We make servos for competition gliders and sell them through model dealers. We need a slim digital position servo with one splined output, to lie flat in the wing and work an aileron or flap.

1. Volume: 3,000 a year.
2. The wing bay is 11 mm deep between the skins. The servo may take 47 mm over its mounting ears and 44 mm along the output shaft, spline and mounts included, lead aside.
3. It screws into our existing wing frame through tabs 2 mm thick at mid-depth, with 3 mm holes across the thickness. Two holes are 36 mm apart. The third is on the centre line between them, 29.5 mm further from the horn. The output axis is 8.6 mm from that centre line, towards the lead.
4. Horns: 25-tooth spline, 4.95 mm across, M2.5 screw, 10 mm arm.
5. At 8.4 V: 0.59 N m at stall, 0.2 N m held continuously, 595°/s unloaded.
6. Travel of at least 75° each way, with end stops.
7. Free play at the horn of 1° at most.
8. Supply of 6.0 to 8.4 V straight from two lithium cells, drawing about 11.5 W at stall, through the usual three-way receiver plug (2.54 mm pitch, 0.64 mm square pins).
9. Mass of 30 g at most with its lead.
10. It works in a closed bay at 40 °C. A landing that stalls it must leave no lasting damage.
11. Dealers must be able to change worn drive parts and the electronics on the bench.
12. Works cost of 70 euros at most, for a shop price near 150.
13. We are a precision shop with turning, milling, wire erosion, sheet work, grinding, broaching and gear hobbing from module 0.3 up. Regular suppliers do castings, plastic and rubber moulding, sintering, heat treatment, plating, springs, circuit boards, motors and bearings.

## Design

**Ten millimetres, motor included**

The bay is 11 mm deep. I want half a millimetre free on each side for skins that flex, so the body is 10 mm thick.

The motor decides the rest. 595°/s is 99 rpm, and a small brushless motor turns at about 25,000 rpm on 8.4 V, so the reduction is 252:1. With five meshes at about 0.92 each, 0.65 of the torque arrives. The motor must therefore give 0.59 / (252 × 0.65) = 3.6 mN m. A slotless motor 10 mm across and 17 mm long does that at 1.4 A. An 8 mm motor of the same length would fit inside closed walls, but torque goes roughly with the square of the diameter: about 2.3 mN m, or 0.38 N m at the horn. A 10 mm motor inside two 0.5 mm walls makes the body 11 mm thick and fills the bay.

So the motor takes the full thickness and breaks through the case. Its can is 9.97 mm and its bore 10.06 mm. Left alone, the bore would leave feather edges in both broad faces, so I cut a 3 mm slot along each, where the edge is 0.2 mm thick. The price is a case that isn't sealed.

Putting the motor under the output, in line, would be tidy. But 9 mm of lug, floor and wires, 17 mm of motor and 21.4 mm of sensor and output shaft make 47.4 mm, and the limit is 44. The motor goes beside the output, 15.3 mm away.

**252:1 on two pins**

Our finest hob is module 0.3, and inside 0.5 mm walls there is 9 mm for a wheel. Four meshes of 28:7 would give 256:1. But a seven-tooth pinion is only 1.68 mm across its roots, which leaves 0.14 mm of metal round a 1.4 mm bore. Five meshes allow stouter pinions: 7:22, 8:28, 9:27, 9:27 and 11:28. Only the first has seven teeth, and it sits on the motor's 0.8 mm shaft.

Five meshes in a row need 25.8 mm between motor and output, about 35 mm with the motor's and last wheel's radii. The frame's ear holes leave 33 mm between them. So I fold the train: four compound gears run on two fixed pins, climbing from the motor to the output wheel. The faces grow with the torque: 0.5, 0.5, 0.8, 1.6 and 2.5 mm, with 0.12 mm between wheels.

A hob can't run out in 0.12 mm, so a compound gear can't be cut in one piece. Each pinion is hobbed right through, its end is turned down to stub teeth, and a wheel with a broached bore is pressed on. The pinion's own bore is then lapped to 0.01 mm play on its pin. All gears are case-hardened 16MnCr5. Sintered gears would need a tool for each form, and we own a module 0.3 hob. It must be cut for 25°, which is to be checked.

The last mesh carries 0.59 N m / 4.2 mm = 140 N, or 155 N along the line of contact. I estimate 2,250 MPa on its flanks at stall and 1,310 MPa at the continuous torque, both still to be proved on test. Its pin is 1.38 mm, in 100Cr6. The other carries less and is 1.08 mm.

**What the horn does to the shaft**

The output gear is one steel piece. It runs in a 3 × 6 × 2 bronze bush below and a pair of 5 × 8 × 2 ball bearings above, whose middle is 11.4 mm from the bush's. At stall, a 10 mm horn pulls 59 N at mid-spline. If that lines up with the gear force, a single upper bearing would see (155 × 8.0 + 59 × 13.6) / 10.4 = 196 N. Such a bearing is rated at about 120 N static, and a 9 mm outer ring would break into the recesses for the case screws. So two 8 mm rings sit one on the other. Rated at 240 N together, they carry (155 × 8.0 + 59 × 15.6) / 11.4 = 190 N, and 64 N at the continuous 0.2 N m. To share it they must be matched for play, so I buy them in matched pairs.

A potentiometer sits directly under the output, with the shaft's flatted end a light press in its rotor, so no coupling adds play. The controller commands 82.5° each way. At 90° a 1.6 mm pin set in the hub meets straight walls in the case. The upper bearings cover nearly all of the output wheel, so the pin lies crosswise, low on the shaft. At stall torque it pushes the shaft with 0.59 N m / 3.5 mm = 170 N. A 3 × 6 × 2 ball bearing, rated below the upper ones' 120 N, could dent there; the bronze bush takes it at 170 / (3 × 1.6) = 35 MPa.

**Three sections of aluminium**

Two half-shells, split along the broad face, would put every bearing and pin seat across a joint. I split the case across the shaft instead. The middle section holds the motor's nose, both pins, the lower bush and the sensor, with all its seats that set gear centres cut in one set-up. The top section carries the upper bearings, the pins' upper ends and the ears. The bottom covers motor and board and has the third lug.

All three are milled from 6061-T6 and anodised. The case holds about 4.9 cm³ of metal: 13 g in aluminium, 39 g in steel, which alone breaks the mass limit. Die casting needs three dies, paid for by 3,000 sets a year, and the seats would still have to be milled. So I mill them, though neither way is costed yet. The cost aim keeps the motor, bearings, potentiometer, shims and screws to bought types.

Four M1.6 × 20 screws run from the top through the middle section and take 3.2 mm of thread in the bottom one.

**Wires, and closing it up**

The board stands upright beside the motor, under the potentiometer, hung by a tab in a groove of the middle section so that it can be wired in the open. Eight 0.4 mm wires pass through the 2.2 mm under the motor, and three come down from the sensor. The lead's three 1.25 mm cores leave through an NBR grommet that the closing case squeezes.

Pins and bush are pressed in first, and the bush is then reamed. Motor, sensor, board and lead are soldered and tried on the bench, then go in together from below, and the bottom section slides over them. Shims and gears are stacked from above. The output shaft follows at mid-travel, where a flat on its hub passes the second and fourth wheels. The top section and screws close the case.

For service, four screws free the top. The shaft slides out of its bearings and the gears lift off. The board is held by silicone, which peels. The motor, its pinion and the sensor are glued, the gear pins are pressed into blind holes, and the bush is reamed in place, so a new one of any of these means a new middle section, which we sell ready fitted with board and lead.

**Against the brief**

- Room: met. 10 mm thick of 11, 42 mm over the ears of 47, 42 mm along the shaft of 44.
- Frame, spline and plug: met. Holes 36 mm apart and 29.5 mm down, output 8.6 mm off centre; 25 teeth on 4.95 mm; 2.54 mm pitch.
- Stall torque: 3.6 mN m × 252 × 0.65 = 0.59 N m. That only just reaches the limit, for 2 s, after which the controller cuts back to 0.47 A, and the efficiency is a guess: 0.91 a mesh would give 0.57 N m. It is to be tested, and a shortfall needs a stronger motor.
- Continuous torque: a third of stall, at 0.47 A. That makes 0.47² × 5.9 Ω = 1.3 W of heat. To be tested at 40 °C in a closed bay. A limit of 0.47 A can't cool a servo held at 0.47 A, so above 85 °C the controller halves it to 0.235 A. That leaves a quarter of the heat, 0.235² × 5.9 Ω = 0.33 W, and about 0.1 N m; whether the aileron allows that is to be tested. If holding 0.2 N m at 40 °C heats it that far, the continuous torque is missed. That is likely, as 1.3 W on the case's 32 cm² adds about 41 °C even in free air, at 10 W/m²K. The case needs a heat path to the frame.
- Speed: 25,000 / 252 = 99 rpm, or 595°/s. That leaves nothing for the drag of the gears, which is to be tested; the motor must be wound faster by what it costs.
- Travel: 82.5° each way, stops at 90°. Met; how far the aluminium stop faces dent at stall torque is to be tested. At a hardness of about 900 MPa, 0.59 N m / 3.5 mm = 170 N on 0.8 mm of wall leaves a groove 170 / (0.8 × 900) = 0.24 mm wide and about 0.01 mm deep under the round pin. That shifts the stop by less than 0.2° of the 7.5° to spare, which harms nothing.
- Free play: missed at the worst, by estimate. With 0.02 mm play on the pins it would be 0.9° at nominal sizes, but about 1.15° with hobbing errors, and most of it would come from that play. Lapping the bores to 0.01 mm play after pressing saves at least 0.9 / 4 = 0.22° and leaves 0.93°. The bush's play, 0.01 mm at most, moves the output wheel by 0.01 × 3.4 / 11.4 = 0.003 mm, which at 4.2 mm radius adds 0.04° and makes 0.97°. The shaft slides in the upper bearings with 0.005 mm play, and I allow as much again for their balls: 0.01 × 8.0 / 11.4 = 0.007 mm at the wheel, which adds 0.1° and makes 1.07°. So the fourth pinion's bore must be lapped closer than the model shows, to 0.005 mm play. Its wheel is held on the far side of the pin, so its play counts 1.4 times at the last mesh: 0.005 × 1.4 / 4.2 saves 0.1° and leaves 0.97°. That is an estimate with 0.03° in hand, to be measured at the horn.
- Supply: the board takes 6.0 to 8.4 V. Met.
- Stall power: 1.4 A is 11.5 W at 8.2 V and 11.8 W on a fresh 8.4 V pack. Slightly over at the top: we have yet to ask whether "about 11.5 W" allows it, or else must cut to 1.37 A. At 2% less torque that leaves 0.58 N m, which misses the stall torque unless the motor gives more per ampere.
- Mass: about 29 g by estimate. One gram in hand is too little for an estimate, so it is to be weighed.
- Stall without damage: met by calculation for the bearings at 0.59 N m, missed if a landing drives the horn back. When horn and gear forces line up, the upper pair carries 190 N of its 240 N, where a single one would be overloaded at 196 N on 120 N. That holds only if the pair shares the load; whether the races stay free of dents is to be tested. The bronze bush stands the stop pin's 170 N at 35 MPa, of about 120 MPa at rest. The gear flanks are to be tested. Driven back, the train's friction adds to the motor: up to about 3.6 mN m × 252 / 0.65 = 1.4 N m, or 450 N on the pair. The linkage needs a release below 0.7 N m, which isn't in the model yet.
- Bench service: met for the gears after the motor's pinion and for the board, which needs a soldering iron. The motor, its pinion and the sensor are glued in, the gear pins pressed in and the bush reamed in place, so none of them can be changed singly. For these it is met only by the ready fitted middle section with board and lead, a dearer spare behind four screws. The dealer then picks new upper shims and calibrates neutral and both ends over the lead; we supply him with the shims and a calibrator. Drawing out the pressed-in bearings is to be tested.
- Cost: not costed. Our hours and the suppliers' prices must be added up against the 70 euros before release. Milled sections, one module for all gears and bought standard parts serve it.
- Volume: 3,000 a year needs few special tools: mainly the grommet's mould, the liner's die and the broaches.

design.py (build123d, millimetres) builds the pieces and their assembly, and ends with product, the parts list, where each made piece names the folder of its shop programs. Its other words: bodies: what moves as one, the first standing still; joins: how the copies of a body hold; joints: a tree, each at 0 in the pose drawn; couples: gears, screws, belts and cables; cables: drawn only; order: each copy with the way it comes from, and how far; show: about six seconds of the product at work; stands: false if it is held, hung or bolted down; mounted: what a wall, door or bench holds; part_of: the larger machine; yearly: how many are made in a year; spec: the ratings, loads, sizes and flows of such a product; drives: what moves each axis; tools: tool points with their payload. Part 1 of 2:

FILE: design.py
"""Slim brushless wing servo, 30 x 10 x 32.5 mm: a three-part aluminium case, five spur meshes and a splined output on two ball bearings and a bush."""

from math import acos, cos, pi, radians, sin, tan
from typing import NamedTuple

from build123d import *


# Case. All heights count from the lower edge of the base lug; each section has its origin on its own underside.
LENGTH, WIDTH, CORNER = 30, 10, 1.5
BASE, LOWER_SEAM, UPPER_SEAM, TOP = 6, 20.5, 28.5, 38.5
BOTTOM_H, MIDDLE_H, TOP_H = LOWER_SEAM - BASE, UPPER_SEAM - LOWER_SEAM, TOP - UPPER_SEAM
EDGE, EAR_EDGE = 0.3, 0.2
LEAD_IN, SMALL_LEAD = 0.3, 0.15  # the small one where a wall or seat is short
EAR_SPAN, EAR_H, EAR_PITCH, EAR_T, EAR_R, EAR_HOLE = 42, 8, 36, 2, 1.5, 3  # the holes, at half the ears' height, stand 29.5 above the lug's
LUG_W = 10  # third mounting lug, under the base
RECESS, RECESS_DEPTH = 3.1, 1.2
SLOT_W, SLOT_FOOT, SLOT_HEAD = 3, 8.8, 26  # motor slot in both broad faces
SPLINE_HOLE = 5.6
ROOM_W, ROOM_R = 9, 1.6  # inside of the case
FLOOR = BASE + 0.8
ROOM_X0, ROOM_X1 = -12.2, 1  # ends of the board's room
PASSAGE_W = 6  # from the board's room to the motor
WELL_D = 8.4  # room for the wires under the motor
SPIGOT_D, SPIGOT_X, SOCKET_DEPTH = 5, 11.4, 6  # pilot between middle and top case
LIP_L, LIP_W, LIP_H, LIP_PLAY = 2, 0.9, 0.8, 0.02  # locating lips of the middle case
UPPER_LIP_X, LOWER_LIP_X = -6.8, -2.6

# Case screws: M1.6 with thread locker; pan head with cross recess to JCIS 10-70 type 3
SCREW_D, SCREW_PITCH, SCREW_L, HEAD_D, HEAD_H = 1.6, 0.35, 20, 2.8, 0.9
SCREW_HOLE, TAP_DEPTH, TAP_DRILL, TAP_DRILL_DEPTH = 1.7, 4, 1.25, 5.2
SCREW_X, SCREW_Y = LENGTH / 2 - CORNER, WIDTH / 2 - CORNER
SCREWS = [(sx * SCREW_X, sy * SCREW_Y) for sx in (-1, 1) for sy in (-1, 1)]
SCREW_TURNS = (40, 45, 25, 35)


class Teeth(NamedTuple):
    """Involute spur teeth; shift and addendum are in modules, and each tooth is thinned by its share of the backlash."""

    module: float
    count: int
    shift: float
    thinning: float
    addendum: float = 1

    @property
    def pitch(self):
        return self.module * self.count / 2

    @property
    def tip(self):
        return self.pitch + self.module * (self.addendum + self.shift)

    @property
    def root(self):
        return self.pitch - self.module * (1.25 - self.shift)


def involute(angle):
    return tan(angle) - angle


def mate(pinion, count, centres):
    """The wheel of so many teeth that meshes with the pinion at that centre distance."""
    press, teeth = radians(PRESSURE_ANGLE), pinion.count + count
    running = acos(pinion.module * teeth / 2 * cos(press) / centres)
    shifts = (involute(running) - involute(press)) * teeth / 2 / tan(press)
    return Teeth(pinion.module, count, round(shifts - pinion.shift, 3), pinion.thinning)


# Gear train, 252 : 1. Mesh k is PINIONS[k] driving WHEELS[k]; compound gear k + 1 is WHEELS[k] pressed on PINIONS[k + 1]
MODULE, PRESSURE_ANGLE = 0.3, 25
# At stall the case-hardened flanks bear 2250 MPa at most and the roots, with their rim factors, 670; at the rated torque 1310 and 230
PINIONS = [Teeth(MODULE, *row) for row in ((7, 0.55, 0.01, 0.8), (8, 0.55, 0.01, 0.8), (9, 0.6, 0.01, 0.8), (9, 0.55, 0.006, 0.85), (11, 0.5, 0.006, 0.9))]
CENTRES = [4.2, 5.25, 5.25, 5.25, 5.85]
WHEELS = [mate(*mesh) for mesh in zip(PINIONS, (22, 28, 27, 27, 28), CENTRES)]
FACES = [0.5, 0.5, 0.8, 1.6, 2.5]
SEATS, PILOTS = [2.6, 2.9, 2.9, 3.5], [2.05, 2.35, 2.35, 2.9]  # each pinion's teeth run on as stubs into its wheel's broached bore: outer and inner diameter
SEAT_PRESS, SEAT_LEAD, SEAT_CONE, BORE_LEAD = 0.012, 0.1, 118, 0.1
WHEEL_GAP, END_FLOAT, TIP_ROOM = 0.12, 0.02, 0.2
OUTPUT_X = -8.6
PIN_B_X = OUTPUT_X + CENTRES[4]
PIN_A_X = PIN_B_X + CENTRES[1]
MOTOR_X = PIN_A_X + CENTRES[0]
GEAR_X = [PIN_A_X, PIN_B_X, PIN_A_X, PIN_B_X]
WHEEL_WELLS = [2 * round(w.tip + TIP_ROOM, 1) for w in WHEELS[:2]]  # the two lowest wheels lie in the middle case
SHIM_BORE, SHIM_D, SHIM_T = 1.4, 2.8, 0.1  # the lower shims keep the wheels on their stubs; the upper are picked to set each stack's end float
DECK_A = SLOT_HEAD + 1.5  # gear deck over the motor
LEVELS = [DECK_A + SHIM_T + sum(FACES[:k]) + k * WHEEL_GAP for k in range(5)]  # undersides of the wheels
DECK_B = LEVELS[1] - SHIM_T
CEILING_A, CEILING_B = LEVELS[3] + FACES[3] + WHEEL_GAP + SHIM_T, LEVELS[4] + FACES[4] + WHEEL_GAP
PINION_TOPS = [z - END_FLOAT for z in (LEVELS[2], LEVELS[3], CEILING_A - SHIM_T, CEILING_B - SHIM_T)]

# Gear pins A and B: pressed to the floors of blind holes in the middle case, and a push fit without play in the top case
# With the motor held, the backlash of the teeth and the play of gears, bush and upper bearings add up to about 1.07 degrees at the worst at the output; the fourth pinion's bore must yet be lapped to 0.005 play, which leaves 0.97
GEAR_BORES = [1.09, 1.39] * 2  # pin B carries the last mesh, 235 N in all at stall
PIN_PLAY, PRESS = 0.01, 0.01  # each bore closes as its wheel is pressed on, and is then lapped to this play
PIN_DIAMETERS = [bore - PIN_PLAY for bore in GEAR_BORES[:2]]
PIN_FEET, PIN_LENGTHS = [SLOT_HEAD + 0.3, 25], [8, 11]
PIN_HEADS = [foot + length + 0.1 for foot, length in zip(PIN_FEET, PIN_LENGTHS)]  # ends of the holes in the top case
PIN_EDGE, PIN_TIP, PIN_BOSS = 0.1, 0.2, 1.5
DECK_LEADS, CEILING_LEADS = [PIN_EDGE, LEAD_IN], [LEAD_IN, PIN_TIP]  # mouths of the holes for A and B

# Motor: slotless brushless, with Hall sensors
MOTOR_BORE, MOTOR_D, MOTOR_L = 10.06, 9.97, 17  # a glued seat, as long as the slot; the nose alone centres the motor, and the can floats in its glue
NOSE_HOLE, NOSE_D, NOSE_H, MOTOR_SHAFT = 3.5, 3.48, 0.7, 0.8
MOTOR_PINION_Z, MOTOR_PINION_L, MOTOR_FLAT, GLUE_GAP = SLOT_HEAD + 0.9, 1.5, 0.3, 0.025
MOTOR_RELIEF_D, MOTOR_RELIEF_H = 3.4, 0.6  # in the top case, over the end of the shaft and its pinion

# Output: 25-tooth 5 mm servo spline, M2.5 horn screw
SPLINE_D, SPLINE_ROOT, SPLINE_TEETH, SPLINE_LAND = 4.95, 4.4, 25, 0.1
SPLINE_TOP, CROWN_D, CROWN_H = TOP + 3.5, 4.1, 0.6
NECK_D, NECK_H = 4.3, 0.5  # the spline runs out into this groove
HORN_THREAD, HORN_PITCH, HORN_MOUTH = 2.5, 0.45, 2.8
HORN_DEPTH, HORN_DRILL, HORN_DRILL_DEPTH = 4.5, 2.05, 6
# Two MR85 above, matched for play, and a bronze bush below: bore, outside, width. The screw recesses leave no room for larger upper ones; static safety of the pair 3.7 at the rated torque, 1.3 at stall
UPPER_BEARING, LOWER_BEARING = (5, 8, 2), (3, 6, 2)
UPPER_BEARING_Z, LOWER_BEARING_Z = CEILING_B, 23.7
UPPER_SEAT_Z, SHOULDER_Z = UPPER_BEARING_Z + 2 * UPPER_BEARING[2], LOWER_BEARING_Z + LOWER_BEARING[2]
OUTPUT_FLOAT = 0.05
UPPER_SEAT, LOWER_SEAT = (size[1] - PRESS for size in (UPPER_BEARING, LOWER_BEARING))  # N7: each bearing stays in its case section
UPPER_JOURNAL, LOWER_JOURNAL = (size[0] - 0.005 for size in (UPPER_BEARING, LOWER_BEARING))  # g5: the shaft slides out for a change of gears
UNDERCUT_L, UNDERCUT_DEPTH = 0.4, 0.08  # at the ground shoulders
RING_RELIEF_D, RING_RELIEF_H, WEB_HOLE = 6.6, 0.1, 4.6  # the upper shoulder clears the inner ring, and the web clears the bush's reamer
WAIST_D, COLLAR_D = 3.1, 5.6
HUB_D, HUB_FLAT, HUB_TOP = 3.8, 1.57, 28  # the lower bearing's abutment; it turns under the second wheel, and passes that wheel by a flat as it is put in
TRAVEL = 82.5  # commanded, to each side; the hard stops are at 90
STOP_D, STOP_L, STOP_REACH, STOP_CORNER = 1.6, 5, 4.1, 0.55  # the stop pin is pressed to the floor of a blind hole in the hub, and the case's wall shuts it in
STOP_HOLE = STOP_D - 0.02  # the hub is left soft
STOP_Z, STOP_DEPTH = (SHOULDER_Z + HUB_TOP) / 2, HUB_D / 2 + STOP_L - STOP_REACH
STOP_FLOOR = STOP_Z - STOP_D / 2 - 0.15

# Position sensor: a key on its body sets its angle in the case, and the flatted end of the output shaft is a push fit in its rotor
POT_POCKET, POT_D, POT_H, POT_TOP, POT_ROTOR_D, POT_FLOAT = 8, 7.96, 2.4, 23, 4.2, 0.05
KEYWAY_W, KEYWAY_REACH, KEY_W, KEY_REACH = 1.5, 5.3, 1.47, 4.7
POT_TAGS, POT_TAG_Y, POT_TAG_L = (-1.2, 0, 1.2), -2.6, 1.2  # the tags stand out below the joint face
STUB_D, STUB_FLAT, STUB_GRIP = 2.8, 0.7, 0.02
STUB_Z, FLAT_TOP = POT_TOP - 1.9, POT_TOP + 0.3

# Board, upright with its front toward -y; its origin is the lower corner at the cable end
BOARD_X, BOARD_Y, BOARD_Z = -11.2, 2.7, FLOOR + 0.2
BOARD_W, BOARD_H, BOARD_T, BOARD_CUT = 12, 13.4, 0.8, 0.7
TAB_X0, TAB_X1, TAB_TOP = 7, 11.6, POT_TOP - BOARD_Z  # it hangs by this tab in a groove of the middle case, so that it is wired in the open
GROOVE_W, GROOVE_X1 = 1.1, 1.3
LINER_W, LINER_H, LINER_T, LINER_R = 10, 12.8, 0.1, 0.5
CORE_D, WIRE_D = 1.25, 0.4
LEAD_Z = 18
LEAD_HOLE, WIRE_HOLE = 0.6, 0.4
LEAD_PADS = [(2.2 + 1.7 * k, LEAD_Z - BOARD_Z) for k in range(3)]  # ground, supply, signal
POT_PADS = [(OUTPUT_X + x - BOARD_X, BOARD_H - 0.95) for x in POT_TAGS]  # ground, wiper, 3.3 V
MOTOR_PADS = [(9.9 - 1.15 * k, 0.8) for k in range(8)]  # W, Hall A, Hall B, V, Hall C, 3.3 V, U, ground

# Grommet: (width, height) at the case and at its tip
GROMMET_ROOT, GROMMET_TIP, GROMMET_L, GROMMET_R = (5.4, 5.4), (4.7, 3.2), 5, 0.7
NOTCH_W, NOTCH_Z, NOTCH_R = 4.5, 2 * LEAD_Z - LOWER_SEAM, 0.5
FLANGE_W, FLANGE_T = 5.8, 0.8
BEAD_H, BEAD_L = 0.4, 2.2  # closing the case squeezes these beads, 18% of the rubber, which then grips the lead

# Plug: three-way JR servo socket, 2.54 pitch, for 0.64 square pins; its origin is the middle of its mouth
PLUG_L, PLUG_W, PLUG_T, PLUG_PITCH = 14.5, 7.9, 2.6, 2.54
WINDOW_X0, WINDOW_X1, LANCE_X1, CELL = 3.6, 6.1, 9.5, 1.7
PLUG_AT, PLUG_TURN = (-3.9, -46.3, 5), 18

LABEL_D, LABEL_SPAN, LABEL_Z, LABEL_T = 9.9, 9.5, 20.1, 0.05  # the span is what the round label covers of the case's width

UP = (Align.CENTER, Align.CENTER, Align.MIN)
DOWN = (Align.CENTER, Align.CENTER, Align.MAX)


def outline(grow=0):
    """The plan of the case."""
    with BuildSketch() as plan:
        RectangleRounded(LENGTH + 2 * grow, WIDTH + 2 * grow, CORNER + grow)
    return plan.sketch


def strip(x0, x1, width, radius=0, y=0):
    """A rectangle from x0 to x1."""
    with BuildSketch() as plan:
        with Locations(((x0 + x1) / 2, y)):
            RectangleRounded(x1 - x0, width, radius) if radius else Rectangle(x1 - x0, width)
    return plan.sketch


def disc(x, d):
    with BuildSketch() as plan:
        with Locations((x, 0)):
            Circle(d / 2)
    return plan.sketch


def flatted(d, flat):
    """A D section, with its flat so far from the axis."""
    with BuildSketch() as plan:
        Circle(d / 2)
        with Locations((flat + d / 2, 0)):
            Rectangle(d, d, mode=Mode.SUBTRACT)
    return plan.sketch


def at(z, sketch):
    return Plane.XY.offset(z) * sketch


def toothed(teeth):
    """The outline of a gear, with a tooth on +x."""
    press = radians(PRESSURE_ANGLE)
    base = teeth.pitch * cos(press)
    half = (pi / 2 + 2 * teeth.shift * tan(press) - teeth.thinning / teeth.module) / teeth.count + involute(press)
    start = max(base, teeth.root)
    radii = [start + (teeth.tip - start) * f for f in (0, 0.1, 0.35, 0.65, 1)]
    flank = [(r, half - involute(acos(base / r))) for r in radii]
    foot, step = flank[0][1], 2 * pi / teeth.count
    polar = lambda r, a: (r * cos(a), r * sin(a))
    with BuildSketch() as plan:
        with BuildLine():
            for mid in (k * step for k in range(teeth.count)):
                for side in (-1, 1):
                    Spline([polar(r, mid + side * a) for r, a in flank])
                    if base > teeth.root:
                        Line(polar(teeth.root, mid + side * foot), polar(base, mid + side * foot))
                ThreePointArc(*(polar(teeth.tip, mid + side * flank[-1][1]) for side in (-1, 0, 1)))
                ThreePointArc(*(polar(teeth.root, mid + a) for a in (foot, step / 2, step - foot)))
        make_face()
    return plan.sketch


def rim(part, x, y, z, d):
    """The edges of a round mouth."""
    arcs = part.edges().filter_by(GeomType.CIRCLE)
    return [e for e in arcs if abs(e.radius - d / 2) < 1e-4 and (e.arc_center - Vector(x, y, z)).length < 1e-4]


def funnel(x, z, d, lead, way=1):
    """The lead-in of a round mouth that faces up (way 1) or down (-1)."""
    with BuildPart() as cone:
        with Locations(Plane((x, 0, z), (1, 0, 0), (0, 0, way))):
            Cone(d / 2 - lead, d / 2 + lead, 2 * lead, align=DOWN)
    return cone.part


def slot_funnel(x0, x1, width, radius, y=0):
    """The lead-in of a slot in the underside of a case section."""
    with BuildPart() as flare:
        grown = strip(x0 - LEAD_IN, x1 + LEAD_IN, width + 2 * LEAD_IN, radius + LEAD_IN, y)
        loft([grown, at(LEAD_IN, strip(x0, x1, width, radius, y))], ruled=True)
    return flare.part


def motor_funnels(z, way):
    """The lead-in of the motor's bore: one to each end, so that it dies out toward the thin edges of the slots."""
    return [funnel(MOTOR_X + side * LEAD_IN, z, MOTOR_BORE - 2 * LEAD_IN, LEAD_IN, way) for side in (-1, 1)]


def ear_plan():
    """Both ears, seen along y."""
    with BuildSketch() as plan:
        with Locations((0, EAR_H / 2)):
            RectangleRounded(EAR_SPAN, EAR_H, EAR_R)
            with GridLocations(EAR_PITCH, 0, 2, 1):
                Circle(EAR_HOLE / 2, mode=Mode.SUBTRACT)
    return plan.sketch


def recess_plan():
    """The corner recesses for the screw heads, open to both sides."""
    with BuildSketch() as plan:
        with GridLocations(LENGTH + 2 * RECESS, WIDTH + 2 * RECESS, 2, 2):
            RectangleRounded(4 * RECESS, 4 * RECESS, RECESS - CORNER)
    return plan.sketch


def gear_room():
    """In the top case, over all wheels."""
    with BuildSketch() as plan:
        with Locations(((OUTPUT_X + PIN_A_X) / 2, 0)):
            SlotCenterToCenter(PIN_A_X - OUTPUT_X, ROOM_W)
    return plan.sketch


def wheel_room():
    """In the top case, over the output wheel and the last pinion; it ends at the boss of pin A."""
    with BuildSketch() as plan:
        add(strip(OUTPUT_X, PIN_A_X - PIN_BOSS, ROOM_W))
        fillet(plan.vertices().group_by(Axis.X)[-1], ROOM_R)
        add(disc(OUTPUT_X, ROOM_W))
    return plan.sketch


def make_top_case():
    z = lambda height: height - UPPER_SEAM
    with BuildPart() as case:
        extrude(outline(), TOP_H)
        extrude(at(TOP_H, recess_plan()), -RECESS_DEPTH, mode=Mode.SUBTRACT)
        chamfer(case.edges().group_by(Axis.Z)[-1], EDGE)
        with BuildPart() as ears:
            extrude(Plane.XZ * ear_plan(), EAR_T / 2, both=True)
            chamfer([e for f in ears.faces().filter_by(Axis.Y) for e in f.edges()], EAR_EDGE)
        extrude(gear_room(), z(CEILING_A), mode=Mode.SUBTRACT)
        extrude(wheel_room(), z(CEILING_B), mode=Mode.SUBTRACT)
        extrude(disc(MOTOR_X, MOTOR_RELIEF_D), MOTOR_RELIEF_H, mode=Mode.SUBTRACT)
        extrude(disc(SPIGOT_X, SPIGOT_D), SOCKET_DEPTH, mode=Mode.SUBTRACT)
        for d, height in (UPPER_SEAT, UPPER_SEAT_Z), (RING_RELIEF_D, UPPER_SEAT_Z + RING_RELIEF_H), (SPLINE_HOLE, TOP):
            extrude(disc(OUTPUT_X, d), z(height), mode=Mode.SUBTRACT)
        for x, d, head in zip(GEAR_X, PIN_DIAMETERS, PIN_HEADS):
            extrude(disc(x, d), z(head), mode=Mode.SUBTRACT)
        with Locations(*SCREWS):
            Cylinder(SCREW_HOLE / 2, TOP_H, align=UP, mode=Mode.SUBTRACT)
        mouths = (OUTPUT_X, CEILING_B, UPPER_SEAT, LEAD_IN), (SPIGOT_X, UPPER_SEAM, SPIGOT_D, LEAD_IN), *zip(GEAR_X, (CEILING_A, CEILING_B), PIN_DIAMETERS, CEILING_LEADS)
        for x, height, d, lead in mouths:
            chamfer(rim(case, x, 0, z(height), d), lead)
    return case.part


def motor_slot():
    """Cuts back the thin edges where the bore breaks through both broad faces."""
    return strip(MOTOR_X - SLOT_W / 2, MOTOR_X + SLOT_W / 2, 2 * WIDTH)


# The board's groove and the potentiometer's keyway both run out into the potentiometer's pocket
BOARD_GROOVE = OUTPUT_X + POT_POCKET / 4, GROOVE_X1, GROOVE_W, GROOVE_W / 2 - 0.02, BOARD_Y - GROOVE_W / 2
KEYWAY = OUTPUT_X + POT_POCKET / 4, OUTPUT_X + KEYWAY_REACH, KEYWAY_W, 0.55


def stop_room():
    """The half turn that the stop pin sweeps; its two straight walls are the stops."""
    with BuildSketch() as plan:
        Circle(ROOM_W / 2)
        add(strip(-ROOM_W, STOP_D / 2, WIDTH), mode=Mode.INTERSECT)
        fillet([v for v in plan.vertices() if v.X > 0], STOP_CORNER)
        Circle(LOWER_SEAT / 2 + SMALL_LEAD + 0.05)
    return Pos(OUTPUT_X, 0) * plan.sketch


def lips(x):
    """Two lips that stand just inside the side walls of the next section."""
    with BuildSketch() as plan:
        for side in (-1, 1):
            add(strip(x - LIP_L / 2, x + LIP_L / 2, LIP_W, 0.4, side * (ROOM_W / 2 - LIP_PLAY - LIP_W / 2)))
    return plan.sketch


def make_middle_case():
    z = lambda height: height - LOWER_SEAM
    with BuildPart() as case:
        extrude(outline(), MIDDLE_H)
        extrude(at(MIDDLE_H, lips(UPPER_LIP_X)), LIP_H)
        extrude(at(MIDDLE_H, disc(SPIGOT_X, SPIGOT_D - 2 * LIP_PLAY)), LIP_H)
        extrude(lips(LOWER_LIP_X), -LIP_H)
        chamfer([e for end in (0, -1) for e in case.edges().group_by(Axis.Z)[end]], LEAD_IN)
        extrude(disc(OUTPUT_X, POT_POCKET) + strip(*KEYWAY) + strip(*BOARD_GROOVE), z(POT_TOP), mode=Mode.SUBTRACT)
        extrude(disc(MOTOR_X, MOTOR_BORE), z(SLOT_HEAD), mode=Mode.SUBTRACT)
        extrude(motor_slot(), z(SLOT_HEAD), mode=Mode.SUBTRACT)
        pins = [(x, d - PRESS) for x, d in zip(GEAR_X, PIN_DIAMETERS)]
        wells = [(disc(x, d), floor) for x, d, floor in zip(GEAR_X, WHEEL_WELLS, (DECK_A, DECK_B))]
        pockets = *wells, (stop_room(), STOP_FLOOR), (disc(OUTPUT_X, LOWER_SEAT), LOWER_BEARING_Z)
        holes = (disc(OUTPUT_X, WEB_HOLE), POT_TOP), (disc(MOTOR_X, NOSE_HOLE), SLOT_HEAD), *[(disc(*pin), foot) for pin, foot in zip(pins, PIN_FEET)]
        for plan, floor in pockets + holes:
            extrude(at(MIDDLE_H, plan), floor - UPPER_SEAM, mode=Mode.SUBTRACT)
        with Locations(*SCREWS):
            Cylinder(SCREW_HOLE / 2, MIDDLE_H, align=UP, mode=Mode.SUBTRACT)
        from_above = funnel(OUTPUT_X, z(STOP_FLOOR), LOWER_SEAT, SMALL_LEAD), *[funnel(x, z(deck), d, lead) for (x, d), deck, lead in zip(pins, (DECK_A, DECK_B), DECK_LEADS)]
        from_below = funnel(OUTPUT_X, 0, POT_POCKET, LEAD_IN, -1), slot_funnel(*KEYWAY), slot_funnel(*BOARD_GROOVE), *motor_funnels(0, -1), funnel(MOTOR_X, z(SLOT_HEAD), NOSE_HOLE, SMALL_LEAD, -1)
        for lead_in in from_above + from_below:
            add(lead_in, mode=Mode.SUBTRACT)
    return case.part


def board_room():
    return strip(ROOM_X0, ROOM_X1, ROOM_W, ROOM_R)


def lug_plan():
    """The base lug, seen along y."""
    with BuildSketch() as plan:
        with Locations((0, -BASE / 2)):
            Rectangle(LUG_W, BASE)
            fillet(plan.vertices().group_by(Axis.Y)[0], EAR_R)
            Circle(EAR_HOLE / 2, mode=Mode.SUBTRACT)
    return plan.sketch


def make_bottom_case():
    z = lambda height: height - BASE
    with BuildPart() as case:
        extrude(outline(), BOTTOM_H)
        chamfer(case.edges().group_by(Axis.Z)[0], EDGE)
        extrude(Plane.XZ * lug_plan(), EAR_T / 2, both=True)
        chamfer([e for y in (-EAR_T / 2, EAR_T / 2) for e in rim(case, 0, y, -BASE / 2, EAR_HOLE)], EAR_EDGE)
        wire_way = strip(ROOM_X1 - 2 * ROOM_R, MOTOR_X, PASSAGE_W)
        pockets = (board_room(), FLOOR), (wire_way, FLOOR), (disc(MOTOR_X, WELL_D), FLOOR), (disc(MOTOR_X, MOTOR_BORE), SLOT_FOOT), (motor_slot(), SLOT_FOOT)
        for plan, floor in *pockets, (strip(-LENGTH, ROOM_X0, NOTCH_W), NOTCH_Z):
            extrude(at(BOTTOM_H, plan), floor - LOWER_SEAM, mode=Mode.SUBTRACT)
        chamfer([e for e in case.edges().group_by(Axis.Z)[-1].filter_by(Axis.X) if e.center().X < ROOM_X0], SMALL_LEAD)
        for lead_in in motor_funnels(BOTTOM_H, 1):
            add(lead_in, mode=Mode.SUBTRACT)
        with Locations(*[(x, y, BOTTOM_H) for x, y in SCREWS]):
            Hole(SCREW_D / 2, TAP_DEPTH)
            Hole(TAP_DRILL / 2, TAP_DRILL_DEPTH)
    return case.part


def make_case_screw():
    with BuildPart() as screw:
        Cylinder(HEAD_D / 2, HEAD_H, align=UP)
        fillet(screw.edges().group_by(Axis.Z)[-1], 0.3)
        Cylinder(SCREW_D / 2, SCREW_L, align=DOWN)
        chamfer(screw.edges().group_by(Axis.Z)[0], 0.2)
        for plane in Plane.XZ, Plane.YZ:
            with BuildSketch(plane):
                Polygon((-0.95, HEAD_H), (-0.3, 0.05), (0.3, 0.05), (0.95, HEAD_H), align=None)
            extrude(amount=0.2, both=True, mode=Mode.SUBTRACT)
        with Locations((0, 0, HEAD_H)):
            Cone(0.15, 0.55, 0.8, align=DOWN, mode=Mode.SUBTRACT)
    return screw.part


def make_motor_stator():
    """Can, potted windings, Hall sensors and end caps as one; the front face is z = 0"""
    with BuildPart() as stator:
        Cylinder(MOTOR_D / 2, MOTOR_L, align=DOWN)
        chamfer(stator.edges().filter_by(GeomType.CIRCLE), LEAD_IN)
        Cylinder(NOSE_D / 2, NOSE_H, align=UP)
        chamfer(stator.edges().group_by(Axis.Z)[-1], SMALL_LEAD)
        with Locations((0, 0, -2)):
            Cylinder(2.5, MOTOR_L - 5, align=DOWN, mode=Mode.SUBTRACT)
        with Locations((0, 0, NOSE_H)):
            Hole(MOTOR_SHAFT / 2 + 0.015, MOTOR_L - 0.4)
    return stator.part


def make_motor_rotor():
    """Shaft and magnet; the pinion stops against the end of the flat."""
    step = MOTOR_PINION_Z - SLOT_HEAD
    with BuildPart() as rotor:
        with Locations((0, 0, step)):
            Cylinder(MOTOR_SHAFT / 2, MOTOR_L - 1 + step, align=DOWN)
        extrude(at(step, flatted(MOTOR_SHAFT, MOTOR_FLAT)), MOTOR_PINION_L + 0.1)
        chamfer(rotor.edges().group_by(Axis.Z)[-1], 0.08)
        with Locations((0, 0, -2.05)):
            Cylinder(2.3, MOTOR_L - 5.1, align=DOWN)
    return rotor.part


def motor_pinion_bore():
    return flatted(MOTOR_SHAFT + GLUE_GAP, MOTOR_FLAT + GLUE_GAP / 2)


def make_motor_pinion():
    with BuildPart() as pinion:
        extrude(toothed(PINIONS[0]), MOTOR_PINION_L)
        extrude(motor_pinion_bore(), MOTOR_PINION_L, mode=Mode.SUBTRACT)
        add(funnel(0, 0, MOTOR_SHAFT, BORE_LEAD, -1), mode=Mode.SUBTRACT)
    return pinion.part


def mesh_turn(teeth):
    """Turns a pinion so that a gap faces -x, where its wheel lies in every mesh but the third."""
    return Rot(0, 0, 0 if teeth.count % 2 else 180 / teeth.count)


def wheel_bore(k):
    """The form of the pinion's stub teeth."""
    with BuildSketch() as plan:
        add(mesh_turn(PINIONS[k + 1]) * toothed(PINIONS[k + 1]))
        Circle(SEATS[k] / 2, mode=Mode.INTERSECT)
        Circle(PILOTS[k] / 2)
    return plan.sketch


def wheel(k):
    """A countersink leads the pinion's stubs in."""
    with BuildPart() as gear:
        extrude(toothed(WHEELS[k]), FACES[k])
        extrude(wheel_bore(k), FACES[k], mode=Mode.SUBTRACT)
        with Locations((0, 0, FACES[k])):
            CounterSinkHole(PILOTS[k] / 4, SEATS[k] / 2 + SEAT_LEAD, counter_sink_angle=SEAT_CONE)
    return gear.part


def pinion_length(k):
    return PINION_TOPS[k] - LEVELS[k]


def pinion(k):
    """Its teeth are turned down to stubs where the wheel sits."""
    teeth, seat = PINIONS[k + 1], (SEATS[k] + SEAT_PRESS) / 2
    with BuildPart() as gear:
        extrude(toothed(teeth), pinion_length(k))
        with BuildSketch(Plane.XZ):
            Polygon((seat - SEAT_LEAD, 0), (seat, SEAT_LEAD), (seat, FACES[k]), (teeth.tip + 1, FACES[k]), (teeth.tip + 1, 0), align=None)
        revolve(axis=Axis.Z, mode=Mode.SUBTRACT)
        Hole(GEAR_BORES[k] / 2)
        chamfer(rim(gear, 0, 0, 0, GEAR_BORES[k]), BORE_LEAD)
    return gear.part


def make_first_wheel():
    return wheel(0)


def make_second_wheel():
    return wheel(1)


def make_third_wheel():
    return wheel(2)


def make_fourth_wheel():
    return wheel(3)


def make_first_pinion():
    return pinion(0)


def make_second_pinion():
    return pinion(1)


def make_third_pinion():
    return pinion(2)


def make_fourth_pinion():
    return pinion(3)


def ground_pin(d, length):
    """Its foot is pressed in, and its tip leads."""
    with BuildPart() as pin:
        Cylinder(d / 2, length, align=UP)
        chamfer(pin.edges().group_by(Axis.Z)[0], PIN_EDGE)
        chamfer(pin.edges().group_by(Axis.Z)[-1], PIN_TIP)
    return pin.part


def make_small_gear_pin():
    return ground_pin(PIN_DIAMETERS[0], PIN_LENGTHS[0])


def make_large_gear_pin():
    return ground_pin(PIN_DIAMETERS[1], PIN_LENGTHS[1])


def make_shim():
    with BuildPart() as shim:
        Cylinder(SHIM_D / 2, SHIM_T, align=UP)
        Hole(SHIM_BORE / 2)
    return shim.part


def lower_profile(stock=0):
    """(radius, height) from the output gear's lower end to the top of its hub: sensor stub, journal and hub. The stock lies on the journal."""
    stub, journal, hub = STUB_D / 2, LOWER_JOURNAL / 2, HUB_D / 2
    under = journal - UNDERCUT_DEPTH
    return [(stub - LEAD_IN, STUB_Z), (stub, STUB_Z + LEAD_IN), (stub, FLAT_TOP), (journal + stock, LOWER_BEARING_Z), (journal + stock, SHOULDER_Z - UNDERCUT_L),
            (under, SHOULDER_Z - UNDERCUT_L / 2), (under, SHOULDER_Z), (hub, SHOULDER_Z), (hub, HUB_TOP)]


def upper_profile(stock=0):
    """(radius, height) from the output gear's upper end down to the rim of its wheel: crown, spline, journal and collar."""
    spline, journal, collar = SPLINE_D / 2 + 0.005, UPPER_JOURNAL / 2, COLLAR_D / 2
    under, shoulder, over = journal - UNDERCUT_DEPTH, UPPER_BEARING_Z - OUTPUT_FLOAT, LEVELS[4] + FACES[4]
    return [(CROWN_D / 2, SPLINE_TOP), (spline, SPLINE_TOP - CROWN_H), (spline, UPPER_SEAT_Z), (journal + stock, UPPER_SEAT_Z - SMALL_LEAD), (journal + stock, shoulder + UNDERCUT_L),
            (under, shoulder + UNDERCUT_L / 2), (under, shoulder), (collar, shoulder), (collar, over), (WHEELS[4].tip, over)]


def spline_points():
    """Corners of the serration, with a land on each tip and in each root."""
    step, tip, root = 2 * pi / SPLINE_TEETH, SPLINE_D / 2, SPLINE_ROOT / 2
    tooth = (tip, -SPLINE_LAND / 2 / tip), (tip, SPLINE_LAND / 2 / tip), (root, step / 2 - SPLINE_LAND / 2 / root), (root, step / 2 + SPLINE_LAND / 2 / root)
    return [(r * cos(k * step + a), r * sin(k * step + a)) for k in range(SPLINE_TEETH) for r, a in tooth]


def make_output_gear():
    z = lambda height: height - STUB_Z
    waist = (WAIST_D / 2, HUB_TOP), (WAIST_D / 2, LEVELS[4]), (WHEELS[4].tip, LEVELS[4])
    with BuildPart() as gear:
        with BuildSketch(Plane.XZ):
            Polygon(*[(r, z(height)) for r, height in ((0, STUB_Z), *lower_profile(), *waist, *upper_profile()[::-1], (0, SPLINE_TOP))], align=None)
        revolve(axis=Axis.Z)
        with BuildSketch(Plane.XY.offset(z(LEVELS[4]))):
            Circle(WIDTH / 2)
            add(toothed(WHEELS[4]), mode=Mode.SUBTRACT)
        extrude(amount=FACES[4], mode=Mode.SUBTRACT)
        with BuildSketch(Plane.XY.offset(z(UPPER_SEAT_Z))):
            Circle(WIDTH / 2)
            Circle(NECK_D / 2, mode=Mode.SUBTRACT)
        extrude(amount=NECK_H, mode=Mode.SUBTRACT)
        with BuildSketch(Plane.XY.offset(z(SPLINE_TOP))):
            Circle(WIDTH / 2)
            Polygon(*spline_points(), align=None, mode=Mode.SUBTRACT)
        extrude(amount=UPPER_SEAT_Z + NECK_H / 2 - SPLINE_TOP, mode=Mode.SUBTRACT)
        with Locations((0, 0, z(SPLINE_TOP))):
            CounterSinkHole(HORN_THREAD / 2, HORN_MOUTH / 2, HORN_DEPTH, 90)
            Hole(HORN_DRILL / 2, HORN_DRILL_DEPTH)
        extrude(strip(-STUB_D, -STUB_FLAT, WIDTH), z(FLAT_TOP), mode=Mode.SUBTRACT)
        extrude(strip(HUB_FLAT, HUB_D, WIDTH), z(HUB_TOP), mode=Mode.SUBTRACT)
        with Locations(Plane((-HUB_D / 2, 0, z(STOP_Z)), (0, 0, 1), (-1, 0, 0))):
            CounterSinkHole(STOP_HOLE / 2, STOP_D / 2 + PIN_EDGE, STOP_DEPTH, 90)
    return gear.part


def make_stop_pin():
    return ground_pin(STOP_D, STOP_L)


def bearing_ring(size, outer):
    bore, outside, width = size
    race = bore / 2 + 0.35
    with BuildPart() as ring:
        Cylinder(outside / 2 if outer else race, width, align=UP)
        Hole(race + 0.02 if outer else bore / 2)
        chamfer(ring.edges().filter_by(GeomType.CIRCLE).group_by(SortBy.RADIUS)[-1 if outer else 0], 0.1)
        if outer:
            with Locations((0, 0, 0), (0, 0, width)):
                Cylinder(outside / 2 - 0.4, 0.4, mode=Mode.SUBTRACT)
    return ring.part


def make_lower_bush():
    """Its bore is reamed after pressing, to 0.01 play at most; the lead-in lies in the shaft's undercut."""
    bore, outside, width = LOWER_BEARING
    with BuildPart() as bush:
        Cylinder(outside / 2, width, align=UP)
        Hole(bore / 2)
        chamfer([*rim(bush, 0, 0, width, bore), *rim(bush, 0, 0, 0, outside)], BORE_LEAD)
    return bush.part


def make_potentiometer_body():
    """Its upper face is z = 0, and its key points to +x."""
    with BuildPart() as body:
        extrude(disc(0, POT_D) + strip(0, KEY_REACH, KEY_W), -POT_H)
        chamfer(body.edges().group_by(Axis.Z)[-1], 0.2)
        Hole(POT_ROTOR_D / 2 + POT_FLOAT, POT_H - 0.2)
        with Locations(*[(x, POT_TAG_Y, -POT_H) for x in POT_TAGS]):
            Box(0.6, 0.2, POT_TAG_L, align=DOWN)
    return body.part


def make_potentiometer_rotor():
    """It floats in the body, and so follows the shaft."""
    with BuildPart() as rotor:
        Cylinder(POT_ROTOR_D / 2, POT_H - 0.2, align=DOWN)
        extrude(Rot(0, 0, 180) * flatted(STUB_D - STUB_GRIP, STUB_FLAT - STUB_GRIP / 2), -POT_H, mode=Mode.SUBTRACT)
        chamfer(rotor.faces().sort_by(Axis.Z)[-1].inner_wires()[0].edges(), LEAD_IN)
    return rotor.part


def board_corners():
    return [(BOARD_CUT, 0), (BOARD_W, 0), (BOARD_W, BOARD_H), (TAB_X1, BOARD_H + BOARD_CUT), (TAB_X1, TAB_TOP), (TAB_X0, TAB_TOP), (TAB_X0, BOARD_H + BOARD_CUT),
            (TAB_X0 - BOARD_CUT, BOARD_H), (0, BOARD_H), (0, BOARD_CUT)]


def make_board():
    with BuildPart() as board:
        with BuildSketch():
            Polygon(*board_corners(), align=None)
            with Locations(*LEAD_PADS):
                Circle(LEAD_HOLE / 2, mode=Mode.SUBTRACT)
            with Locations(*POT_PADS, *MOTOR_PADS):
                Circle(WIRE_HOLE / 2, mode=Mode.SUBTRACT)
        extrude(amount=BOARD_T)
    return board.part


def make_liner():
    with BuildPart() as liner:
        with BuildSketch():
            RectangleRounded(LINER_W, LINER_H, LINER_R)
        extrude(amount=LINER_T)
    return liner.part


def lead_plan():
    """Three cores side by side."""
    with BuildSketch() as plan:
        SlotCenterToCenter(2 * CORE_D, CORE_D)
    return plan.sketch


def make_grommet():
    """Along z, from the outer face of the case outward; its y is up."""
    neck = LENGTH / 2 + ROOM_X0
    neck_h = LOWER_SEAM - NOTCH_Z
    with BuildPart() as grommet:
        for height, size in (0, GROMMET_ROOT), (GROMMET_L, GROMMET_TIP):
            with BuildSketch(Plane.XY.offset(height)):
                RectangleRounded(*size, GROMMET_R)
        loft(ruled=True)
        fillet(grommet.edges().group_by(Axis.Z)[-1], 0.2)
        with BuildSketch():
            RectangleRounded(NOTCH_W, neck_h, NOTCH_R + 0.3)
        extrude(amount=-neck)
        with BuildSketch(Plane.XY.offset(-neck / 2)):
            RectangleRounded(NOTCH_W, neck_h + 2 * BEAD_H, NOTCH_R + 0.3)
        extrude(amount=BEAD_L / 2, both=True)
        with BuildSketch(Plane.XY.offset(-neck)):
            RectangleRounded(FLANGE_W, neck_h, NOTCH_R)
        extrude(amount=-FLANGE_T)
        extrude(lead_plan(), GROMMET_L, both=True, mode=Mode.SUBTRACT)
    return grommet.part


def make_plug_housing():
    top, ways = PLUG_T / 2, [k * PLUG_PITCH for k in (-1, 0, 1)]
    with BuildPart() as housing:
        Box(PLUG_L, PLUG_W, PLUG_T, align=(Align.MIN, Align.CENTER, Align.CENTER))
        for side in (-1, 1):  # two bevels key the plug
            with BuildSketch(Plane.YZ):
                with Locations((side * PLUG_W / 2, -top)):
                    Rectangle(1, 1, rotation=45)
            extrude(amount=LANCE_X1, mode=Mode.SUBTRACT)
        for y in ways:
            extrude(at(-CELL / 2, strip(0.8, PLUG_L, CELL, y=y)), CELL, mode=Mode.SUBTRACT)
            with Locations((0, y)):
                Box(2, 0.9, 0.9, mode=Mode.SUBTRACT)
        extrude(at(top, strip(WINDOW_X0, WINDOW_X1, PLUG_W)), -0.8, mode=Mode.SUBTRACT)
        extrude(at(top, strip(WINDOW_X1, LANCE_X1, PLUG_W)), -0.1, mode=Mode.SUBTRACT)
        for k in (-1.5, -0.5, 0.5, 1.5):  # slits free the three lances
            extrude(at(top, strip(WINDOW_X1, LANCE_X1, PLUG_PITCH - CELL, y=k * PLUG_PITCH)), -0.8, mode=Mode.SUBTRACT)
    return housing.part


def make_plug_contact():
    side = CELL - 0.1
    with BuildPart() as contact:
        extrude(at(-CELL / 2, strip(0.8, WINDOW_X1, side - 0.3)), side - 0.1)
        extrude(at(-CELL / 2, strip(WINDOW_X1 - 1.1, WINDOW_X1, side)), PLUG_T - 0.6)
        extrude(at(-CELL / 2, strip(WINDOW_X1, PLUG_L - 1, side - 0.3)), 0.2)
        extrude(at(-CELL / 2, strip(LANCE_X1, PLUG_L - 1, side)), side)
        Box(2 * WINDOW_X1 - 0.6, 0.64, 0.64, mode=Mode.SUBTRACT)
        with Locations((PLUG_L, 0, 0)):
            Cylinder(CORE_D / 2, 6, rotation=(0, 90, 0), mode=Mode.SUBTRACT)
    return contact.part


def make_seal_label():
    """Wraps round the motor end of the case; drawn as an ellipse seen from that end"""
    with BuildPart() as label:
        with BuildSketch():
            add(outline(LABEL_T))
            add(outline(), mode=Mode.SUBTRACT)
        extrude(amount=LABEL_D, both=True)
        with BuildSketch(Plane.YZ):
            Ellipse(LABEL_SPAN / 2, LABEL_D / 2)
        extrude(amount=LENGTH, mode=Mode.INTERSECT)
    return label.part

PLUG = Pos(PLUG_AT) * Rot(0, 0, PLUG_TURN)
STAGES = ["First", "Second", "Third", "Fourth"]

if __name__ == "__main__":
    screw, shim, contact = make_case_screw(), make_shim(), make_plug_contact()
    outer_ring, inner_ring = bearing_ring(UPPER_BEARING, True), bearing_ring(UPPER_BEARING, False)
    bearing_at = [Pos(OUTPUT_X, 0, UPPER_BEARING_Z + k * UPPER_BEARING[2]) for k in (0, 1)]
    wheel_at = [Pos(x, 0, z) for x, z in zip(GEAR_X, LEVELS)]
    pinion_at = [place * mesh_turn(teeth) for place, teeth in zip(wheel_at, PINIONS[1:])]
    shim_at = [Pos(x, 0, z) for x, z in zip(GEAR_X, (DECK_A, DECK_B, *PINION_TOPS[2:]))]
    assembly = Compound(children=[
        Pos(0, 0, LOWER_SEAM) * make_middle_case(),  # Middle case-1
        Pos(0, 0, UPPER_SEAM) * make_top_case(),  # Top case-1
        Pos(0, 0, BASE) * make_bottom_case(),  # Bottom case-1
        *[Pos(x, y, TOP - RECESS_DEPTH) * Rot(0, 0, turn) * screw for (x, y), turn in zip(SCREWS, SCREW_TURNS)],  # Case screw
        Pos(MOTOR_X, 0, SLOT_HEAD) * make_motor_stator(),  # Motor stator-1
        Pos(MOTOR_X, 0, SLOT_HEAD) * make_motor_rotor(),  # Motor rotor-1
        Pos(MOTOR_X, 0, MOTOR_PINION_Z) * mesh_turn(PINIONS[0]) * make_motor_pinion(),  # Motor pinion-1
        Pos(PIN_A_X, 0, PIN_FEET[0]) * make_small_gear_pin(),  # Small gear pin-1
        Pos(PIN_B_X, 0, PIN_FEET[1]) * make_large_gear_pin(),  # Large gear pin-1
        *[place * shim for place in shim_at],  # Shim
        wheel_at[0] * make_first_wheel(),  # First wheel-1
        pinion_at[0] * make_first_pinion(),  # First pinion-1
        wheel_at[1] * make_second_wheel(),  # Second wheel-1
        pinion_at[1] * make_second_pinion(),  # Second pinion-1
        wheel_at[2] * make_third_wheel(),  # Third wheel-1
        pinion_at[2] * make_third_pinion(),  # Third pinion-1
        wheel_at[3] * make_fourth_wheel(),  # Fourth wheel-1
        pinion_at[3] * make_fourth_pinion(),  # Fourth pinion-1
        Pos(OUTPUT_X, 0, STUB_Z) * make_output_gear(),  # Output gear-1
        Pos(OUTPUT_X + STOP_L - STOP_REACH, 0, STOP_Z) * Rot(0, -90, 0) * make_stop_pin(),  # Stop pin-1
        *[place * outer_ring for place in bearing_at],  # Upper outer ring
        *[place * inner_ring for place in bearing_at],  # Upper inner ring
        Pos(OUTPUT_X, 0, LOWER_BEARING_Z) * make_lower_bush(),  # Lower bush-1
        Pos(OUTPUT_X, 0, POT_TOP) * make_potentiometer_body(),  # Potentiometer body-1
        Pos(OUTPUT_X, 0, POT_TOP) * make_potentiometer_rotor(),  # Potentiometer rotor-1
        Pos(BOARD_X, BOARD_Y, BOARD_Z) * Rot(90, 0, 0) * make_board(),  # Board-1
        Pos((ROOM_X0 + ROOM_X1) / 2, ROOM_W / 2, FLOOR + 0.02 + LINER_H / 2) * Rot(90, 0, 0) * make_liner(),  # Liner-1
        Plane((-LENGTH / 2, 0, LEAD_Z), (0, -1, 0), (-1, 0, 0)).location * make_grommet(),  # Grommet-1
        PLUG * make_plug_housing(),  # Plug housing-1
        *[PLUG * Pos(0, k * PLUG_PITCH) * contact for k in (1, 0, -1)],  # Plug contact
        Pos(0, 0, LABEL_Z) * make_seal_label(),  # Seal label-1
    ])

LEAD_FALL = [(-20.2, 0, LEAD_Z, 0), (-22.1, -0.6, 17.4, -30), (-23.5, -2.5, 16.1, -80), (-24.3, -5.2, 14.6, -120), (-25, -8.7, 12.8, -140), (-25.8, -15.2, 10.1, -160),
             (-26.8, -22.6, 7, -180), (-28, -29.5, 4.3, -215), (-29.3, -35.4, 2.4, -260)]
LEAD_RUNS = [
    (-278, [(-30.6, -40.6), (-31.3, -44.5)]),
    (-260, [(-30.3, -47.3), (-27.9, -48.1), (-24.5, -46.7), (-20.7, -44.6), (-16.4, -43), (-11.6, -41.9), (-6.6, -40.2), (-1.7, -38.3), (2.9, -36), (6.4, -33.6), (8.5, -31.2)]),
    (-275, [(10.3, -29.8), (12, -30.6), (11.8, -32.6), (9.3, -34.5), (6.3, -36.2), (0.2, -40.4), (-6, -44.5), (-9.8, -46.3), (-14.9, -48.2), (-19.2, -50.7), (-22.8, -53.9), (-24.2, -56.2)]),
    (-252, [(-23.6, -58.3), (-21.6, -58.3), (-18.4, -56.5), (-13.7, -54.2), (-8.8, -52.3), (-3.7, -50.7), (1.5, -49), (6.3, -47.1), (10.7, -44.9)]),
]
LEAD_WAY = LEAD_FALL + [(x, y, 1.5 * CORE_D, twist) for twist, points in LEAD_RUNS for x, y in points]
TAILS = [
    [(13.8, -43.1, 3), (16, -41.4, 3.3), (14.6, -40.3, 4.6), (11.2, -39.9, 5)],
    [(14.2, -43.5, 1.8), (17, -42.6, 2.3), (16.8, -42, 4.1), (14.5, -41.9, 5), (12, -41.8, 5)],
    [(14.1, -44.2, 0.65), (16.6, -44.3, 1.3), (17.2, -44.5, 3.6), (15.4, -44, 5.5), (12.8, -43.7, 5.3)],
]


def run(points, first=None, last=None):
    """A cable's way through points on the frame, heading from each one's neighbour to the next."""
    points = [Vector(p) for p in points]
    ways = [((b - a).normalized() + (c - b).normalized()).normalized() for a, b, c in zip(points, points[1:], points[2:])]
    ways = [Vector(first or points[1] - points[0]).normalized(), *ways, Vector(last or points[-1] - points[-2]).normalized()]
    return [["frame", [round(v, 3) for v in p], [round(v, 3) for v in way]] for p, way in zip(points, ways)]


def pad(place):
    """The mouth of a solder hole on the board's front."""
    return Vector(BOARD_X + place[0], BOARD_Y - BOARD_T, BOARD_Z + place[1])


def lead_core(k):
    """Core k of the lead, from its pad through the grommet to its contact."""
    side = 1 - k
    middle = run([p[:3] for p in LEAD_WAY], first=(-1, 0, 0))
    start = pad(LEAD_PADS[k]) - Vector(0, CORE_D / 2, 0)
    points = [start, *[(x, side * CORE_D, LEAD_Z) for x in (start.X - 1.6 - 0.5 * k, ROOM_X0 + FLANGE_T, -LENGTH / 2)]]
    for (_, point, way), (*_, twist) in zip(middle, LEAD_WAY):
        right = Vector(way).cross(Vector(0, 0, 1)).normalized()
        points.append(Vector(point) + (right * cos(radians(twist)) + right.cross(Vector(way)) * sin(radians(twist))) * side * CORE_D)
    points += [*TAILS[k], *[(PLUG * Pos(x, side * PLUG_PITCH)).position for x in (PLUG_L, PLUG_L - 2.5)]]
    way = run(points, first=(-1, -0.1 - 2 * k, 0))
    for point in way[1:5]:
        point[2] = [-1, 0, 0]
    return way


def motor_wire(k):
    """Down from the motor's end cap, along the floor, over an arch of slack in front of the board, and into its pad."""
    end, bend = pad(MOTOR_PADS[k]), 3 * WIRE_D
    y, start, riser, crest = end.Y - bend - 0.1 - 0.45 * k, MOTOR_X - 1, MOTOR_X - MOTOR_BORE / 2 - WIRE_D, end.Z + 4
    up, down, back, into = (0, 0, 1), (0, 0, -1), (-1, 0, 0), (0, 1, 0)
    stations = [((start, y, SLOT_HEAD - MOTOR_L), down), ((start - bend, y, end.Z), back), ((riser + bend, y, end.Z), back), ((riser, y, end.Z + bend), up),
                ((riser, y, crest - bend), up), ((riser - bend, y, crest), back), ((end.X + bend, y, crest), back), ((end.X, y, crest - bend), down),
                ((end.X, y, end.Z + bend), down), ((end.X, y + bend, end.Z), into), (end, into)]
    return [["frame", list(p), list(way)] for p, way in stations]


def sensor_wire(k):
    """From a tag of the potentiometer, in a bow of slack over the lead, and into its pad."""
    end = pad(POT_PADS[k])
    start = Vector(end.X, POT_TAG_Y + 0.1, POT_TOP - POT_H - POT_TAG_L + WIRE_D)
    return [["frame", list(p), [0, 1, 0]] for p in (start, (start + end) / 2 + Vector(2 * WIRE_D, 0, 0), end)]


def made(name, material, finish):
    return {name: {"folder": name.lower().replace(" ", "_"), "material": material, "finish": finish}}


def bought(name, what, material, finish, grams, **more):
    return {name: {"bought": what, "material": material, "finish": finish, "grams": grams, **more}}


def hinge(name, x, z, **more):
    return {"name": name, "type": "hinge", "on": "frame", "moves": name, "at": [x, 0, z], "axis": [0, 0, 1], **more}


def put(*copies, side=1, travel=12):
    return {"put": list(copies), "from": [0, 0, side], "travel": travel}


CASE_ALLOY, PIN_STEEL = "aluminium 6061-T6", "bearing steel 100Cr6"
GEAR_STEEL = "case-hardening steel 16MnCr5"
MOTOR = "slotless brushless motor 10 x 17 with Hall sensors, shaft 0.8 with flat, 8.4 V, 25000 rpm, 3.6 mNm at 1.4 A"
POT = "servo potentiometer 8 mm, 5k linear, 220 deg, keyed body, hollow D rotor"
GEARS = [f"{stage.lower()} gear" for stage in STAGES]

product = {
    "name": "Slim brushless wing servo",
    "yearly": 3000,
    "pieces": {
        **made("Top case", CASE_ALLOY, "aluminium"),  # clear anodised, as is the bottom case
        **made("Middle case", CASE_ALLOY, "#9b1b2a anodised aluminium"),
        **made("Bottom case", CASE_ALLOY, "aluminium"),
        **made("Motor pinion", GEAR_STEEL, "steel"),
        **{name: piece for stage in STAGES for kind in ("wheel", "pinion") for name, piece in made(f"{stage} {kind}", GEAR_STEEL, "steel").items()},
        **made("Small gear pin", PIN_STEEL, "steel"),
        **made("Large gear pin", PIN_STEEL, "steel"),
        **made("Stop pin", PIN_STEEL, "steel"),
        **made("Lower bush", "bronze CuSn8", "bronze"),
        **made("Output gear", GEAR_STEEL, "nickel"),
        **made("Board", "FR4", "green"),
        **made("Liner", "PET", "#c8861e plastic"),
        **made("Grommet", "rubber NBR", "black rubber"),
        **bought("Case screw", "pan head screw M1.6 x 20, cross recess, head to JCIS 10-70 type 3, with thread-locking patch", "steel", "nickel", 0.32,
                 threads=[{"male": True, "d": SCREW_D, "pitch": SCREW_PITCH, "from": [0, 0, 6 - SCREW_L], "to": [0, 0, -SCREW_L]}]),
        **bought("Motor stator", MOTOR, "steel", "nickel", 5.5),
        **bought("Motor rotor", MOTOR, "steel", "steel", 1.5),
        **bought("Shim", "shim washer 1.4 x 2.8 x 0.1", "phosphor bronze", "bronze", 0.003),
        **bought("Upper outer ring", "ball bearing MR85, 5 x 8 x 2, in pairs matched for play", "bearing steel 100Cr6", "steel", 0.17),
        **bought("Upper inner ring", "ball bearing MR85, 5 x 8 x 2, in pairs matched for play", "bearing steel 100Cr6", "steel", 0.09),
        **bought("Potentiometer body", POT, "PBT-GF30", "black plastic", 0.2),
        **bought("Potentiometer rotor", POT, "acetal (POM)", "white plastic", 0.03),
        **bought("Plug housing", "JR servo plug housing, 3 way, 2.54 mm", "PBT-GF30", "black plastic", 0.22),
        **bought("Plug contact", "crimp socket contact for JR servo plug, 26 AWG, 3 A", "phosphor bronze", "gold", 0.06),
        **bought("Seal label", "self-adhesive seal label, 11 x 10", "PET", "#d9d9d6 plastic", 0.005),
    },
    "bodies": {
        "frame": ["Middle case-1"],
        # the inner rings slide on the shaft and are taken to turn with it
        "output": ["Output gear-1", "Stop pin-1", "Upper inner ring-1", "Upper inner ring-2", "Potentiometer rotor-1"],
        **{gear: [f"{stage} wheel-1", f"{stage} pinion-1"] for gear, stage in zip(GEARS, STAGES)},
        "rotor": ["Motor rotor-1", "Motor pinion-1"],
    },
    # The screws are locked by their patch, which isn't listed
    "joins": [
        ["Motor stator-1", "Middle case-1", "glue"],
        ["Motor pinion-1", "Motor rotor-1", "glue"],
        *[[f"{stage} wheel-1", f"{stage} pinion-1", "press"] for stage in STAGES],
        ["Small gear pin-1", "Middle case-1", "press"],
        ["Large gear pin-1", "Middle case-1", "press"],
        ["Stop pin-1", "Output gear-1", "press"],
        ["Potentiometer rotor-1", "Output gear-1", "press"],  # light; the shaft pulls out for a change of gears
        ["Upper outer ring-1", "Top case-1", "press"],
        ["Upper outer ring-2", "Top case-1", "press"],
        ["Lower bush-1", "Middle case-1", "press"],
        ["Potentiometer body-1", "Middle case-1", "glue"],
        ["Board-1", "Middle case-1", "glue"],  # silicone, which peels for a change of board
        ["Liner-1", "Bottom case-1", "glue"],
        ["Seal label-1", "Bottom case-1", "glue"],
        *[[f"Plug contact-{k}", "Plug housing-1", "snap"] for k in (1, 2, 3)],
    ],
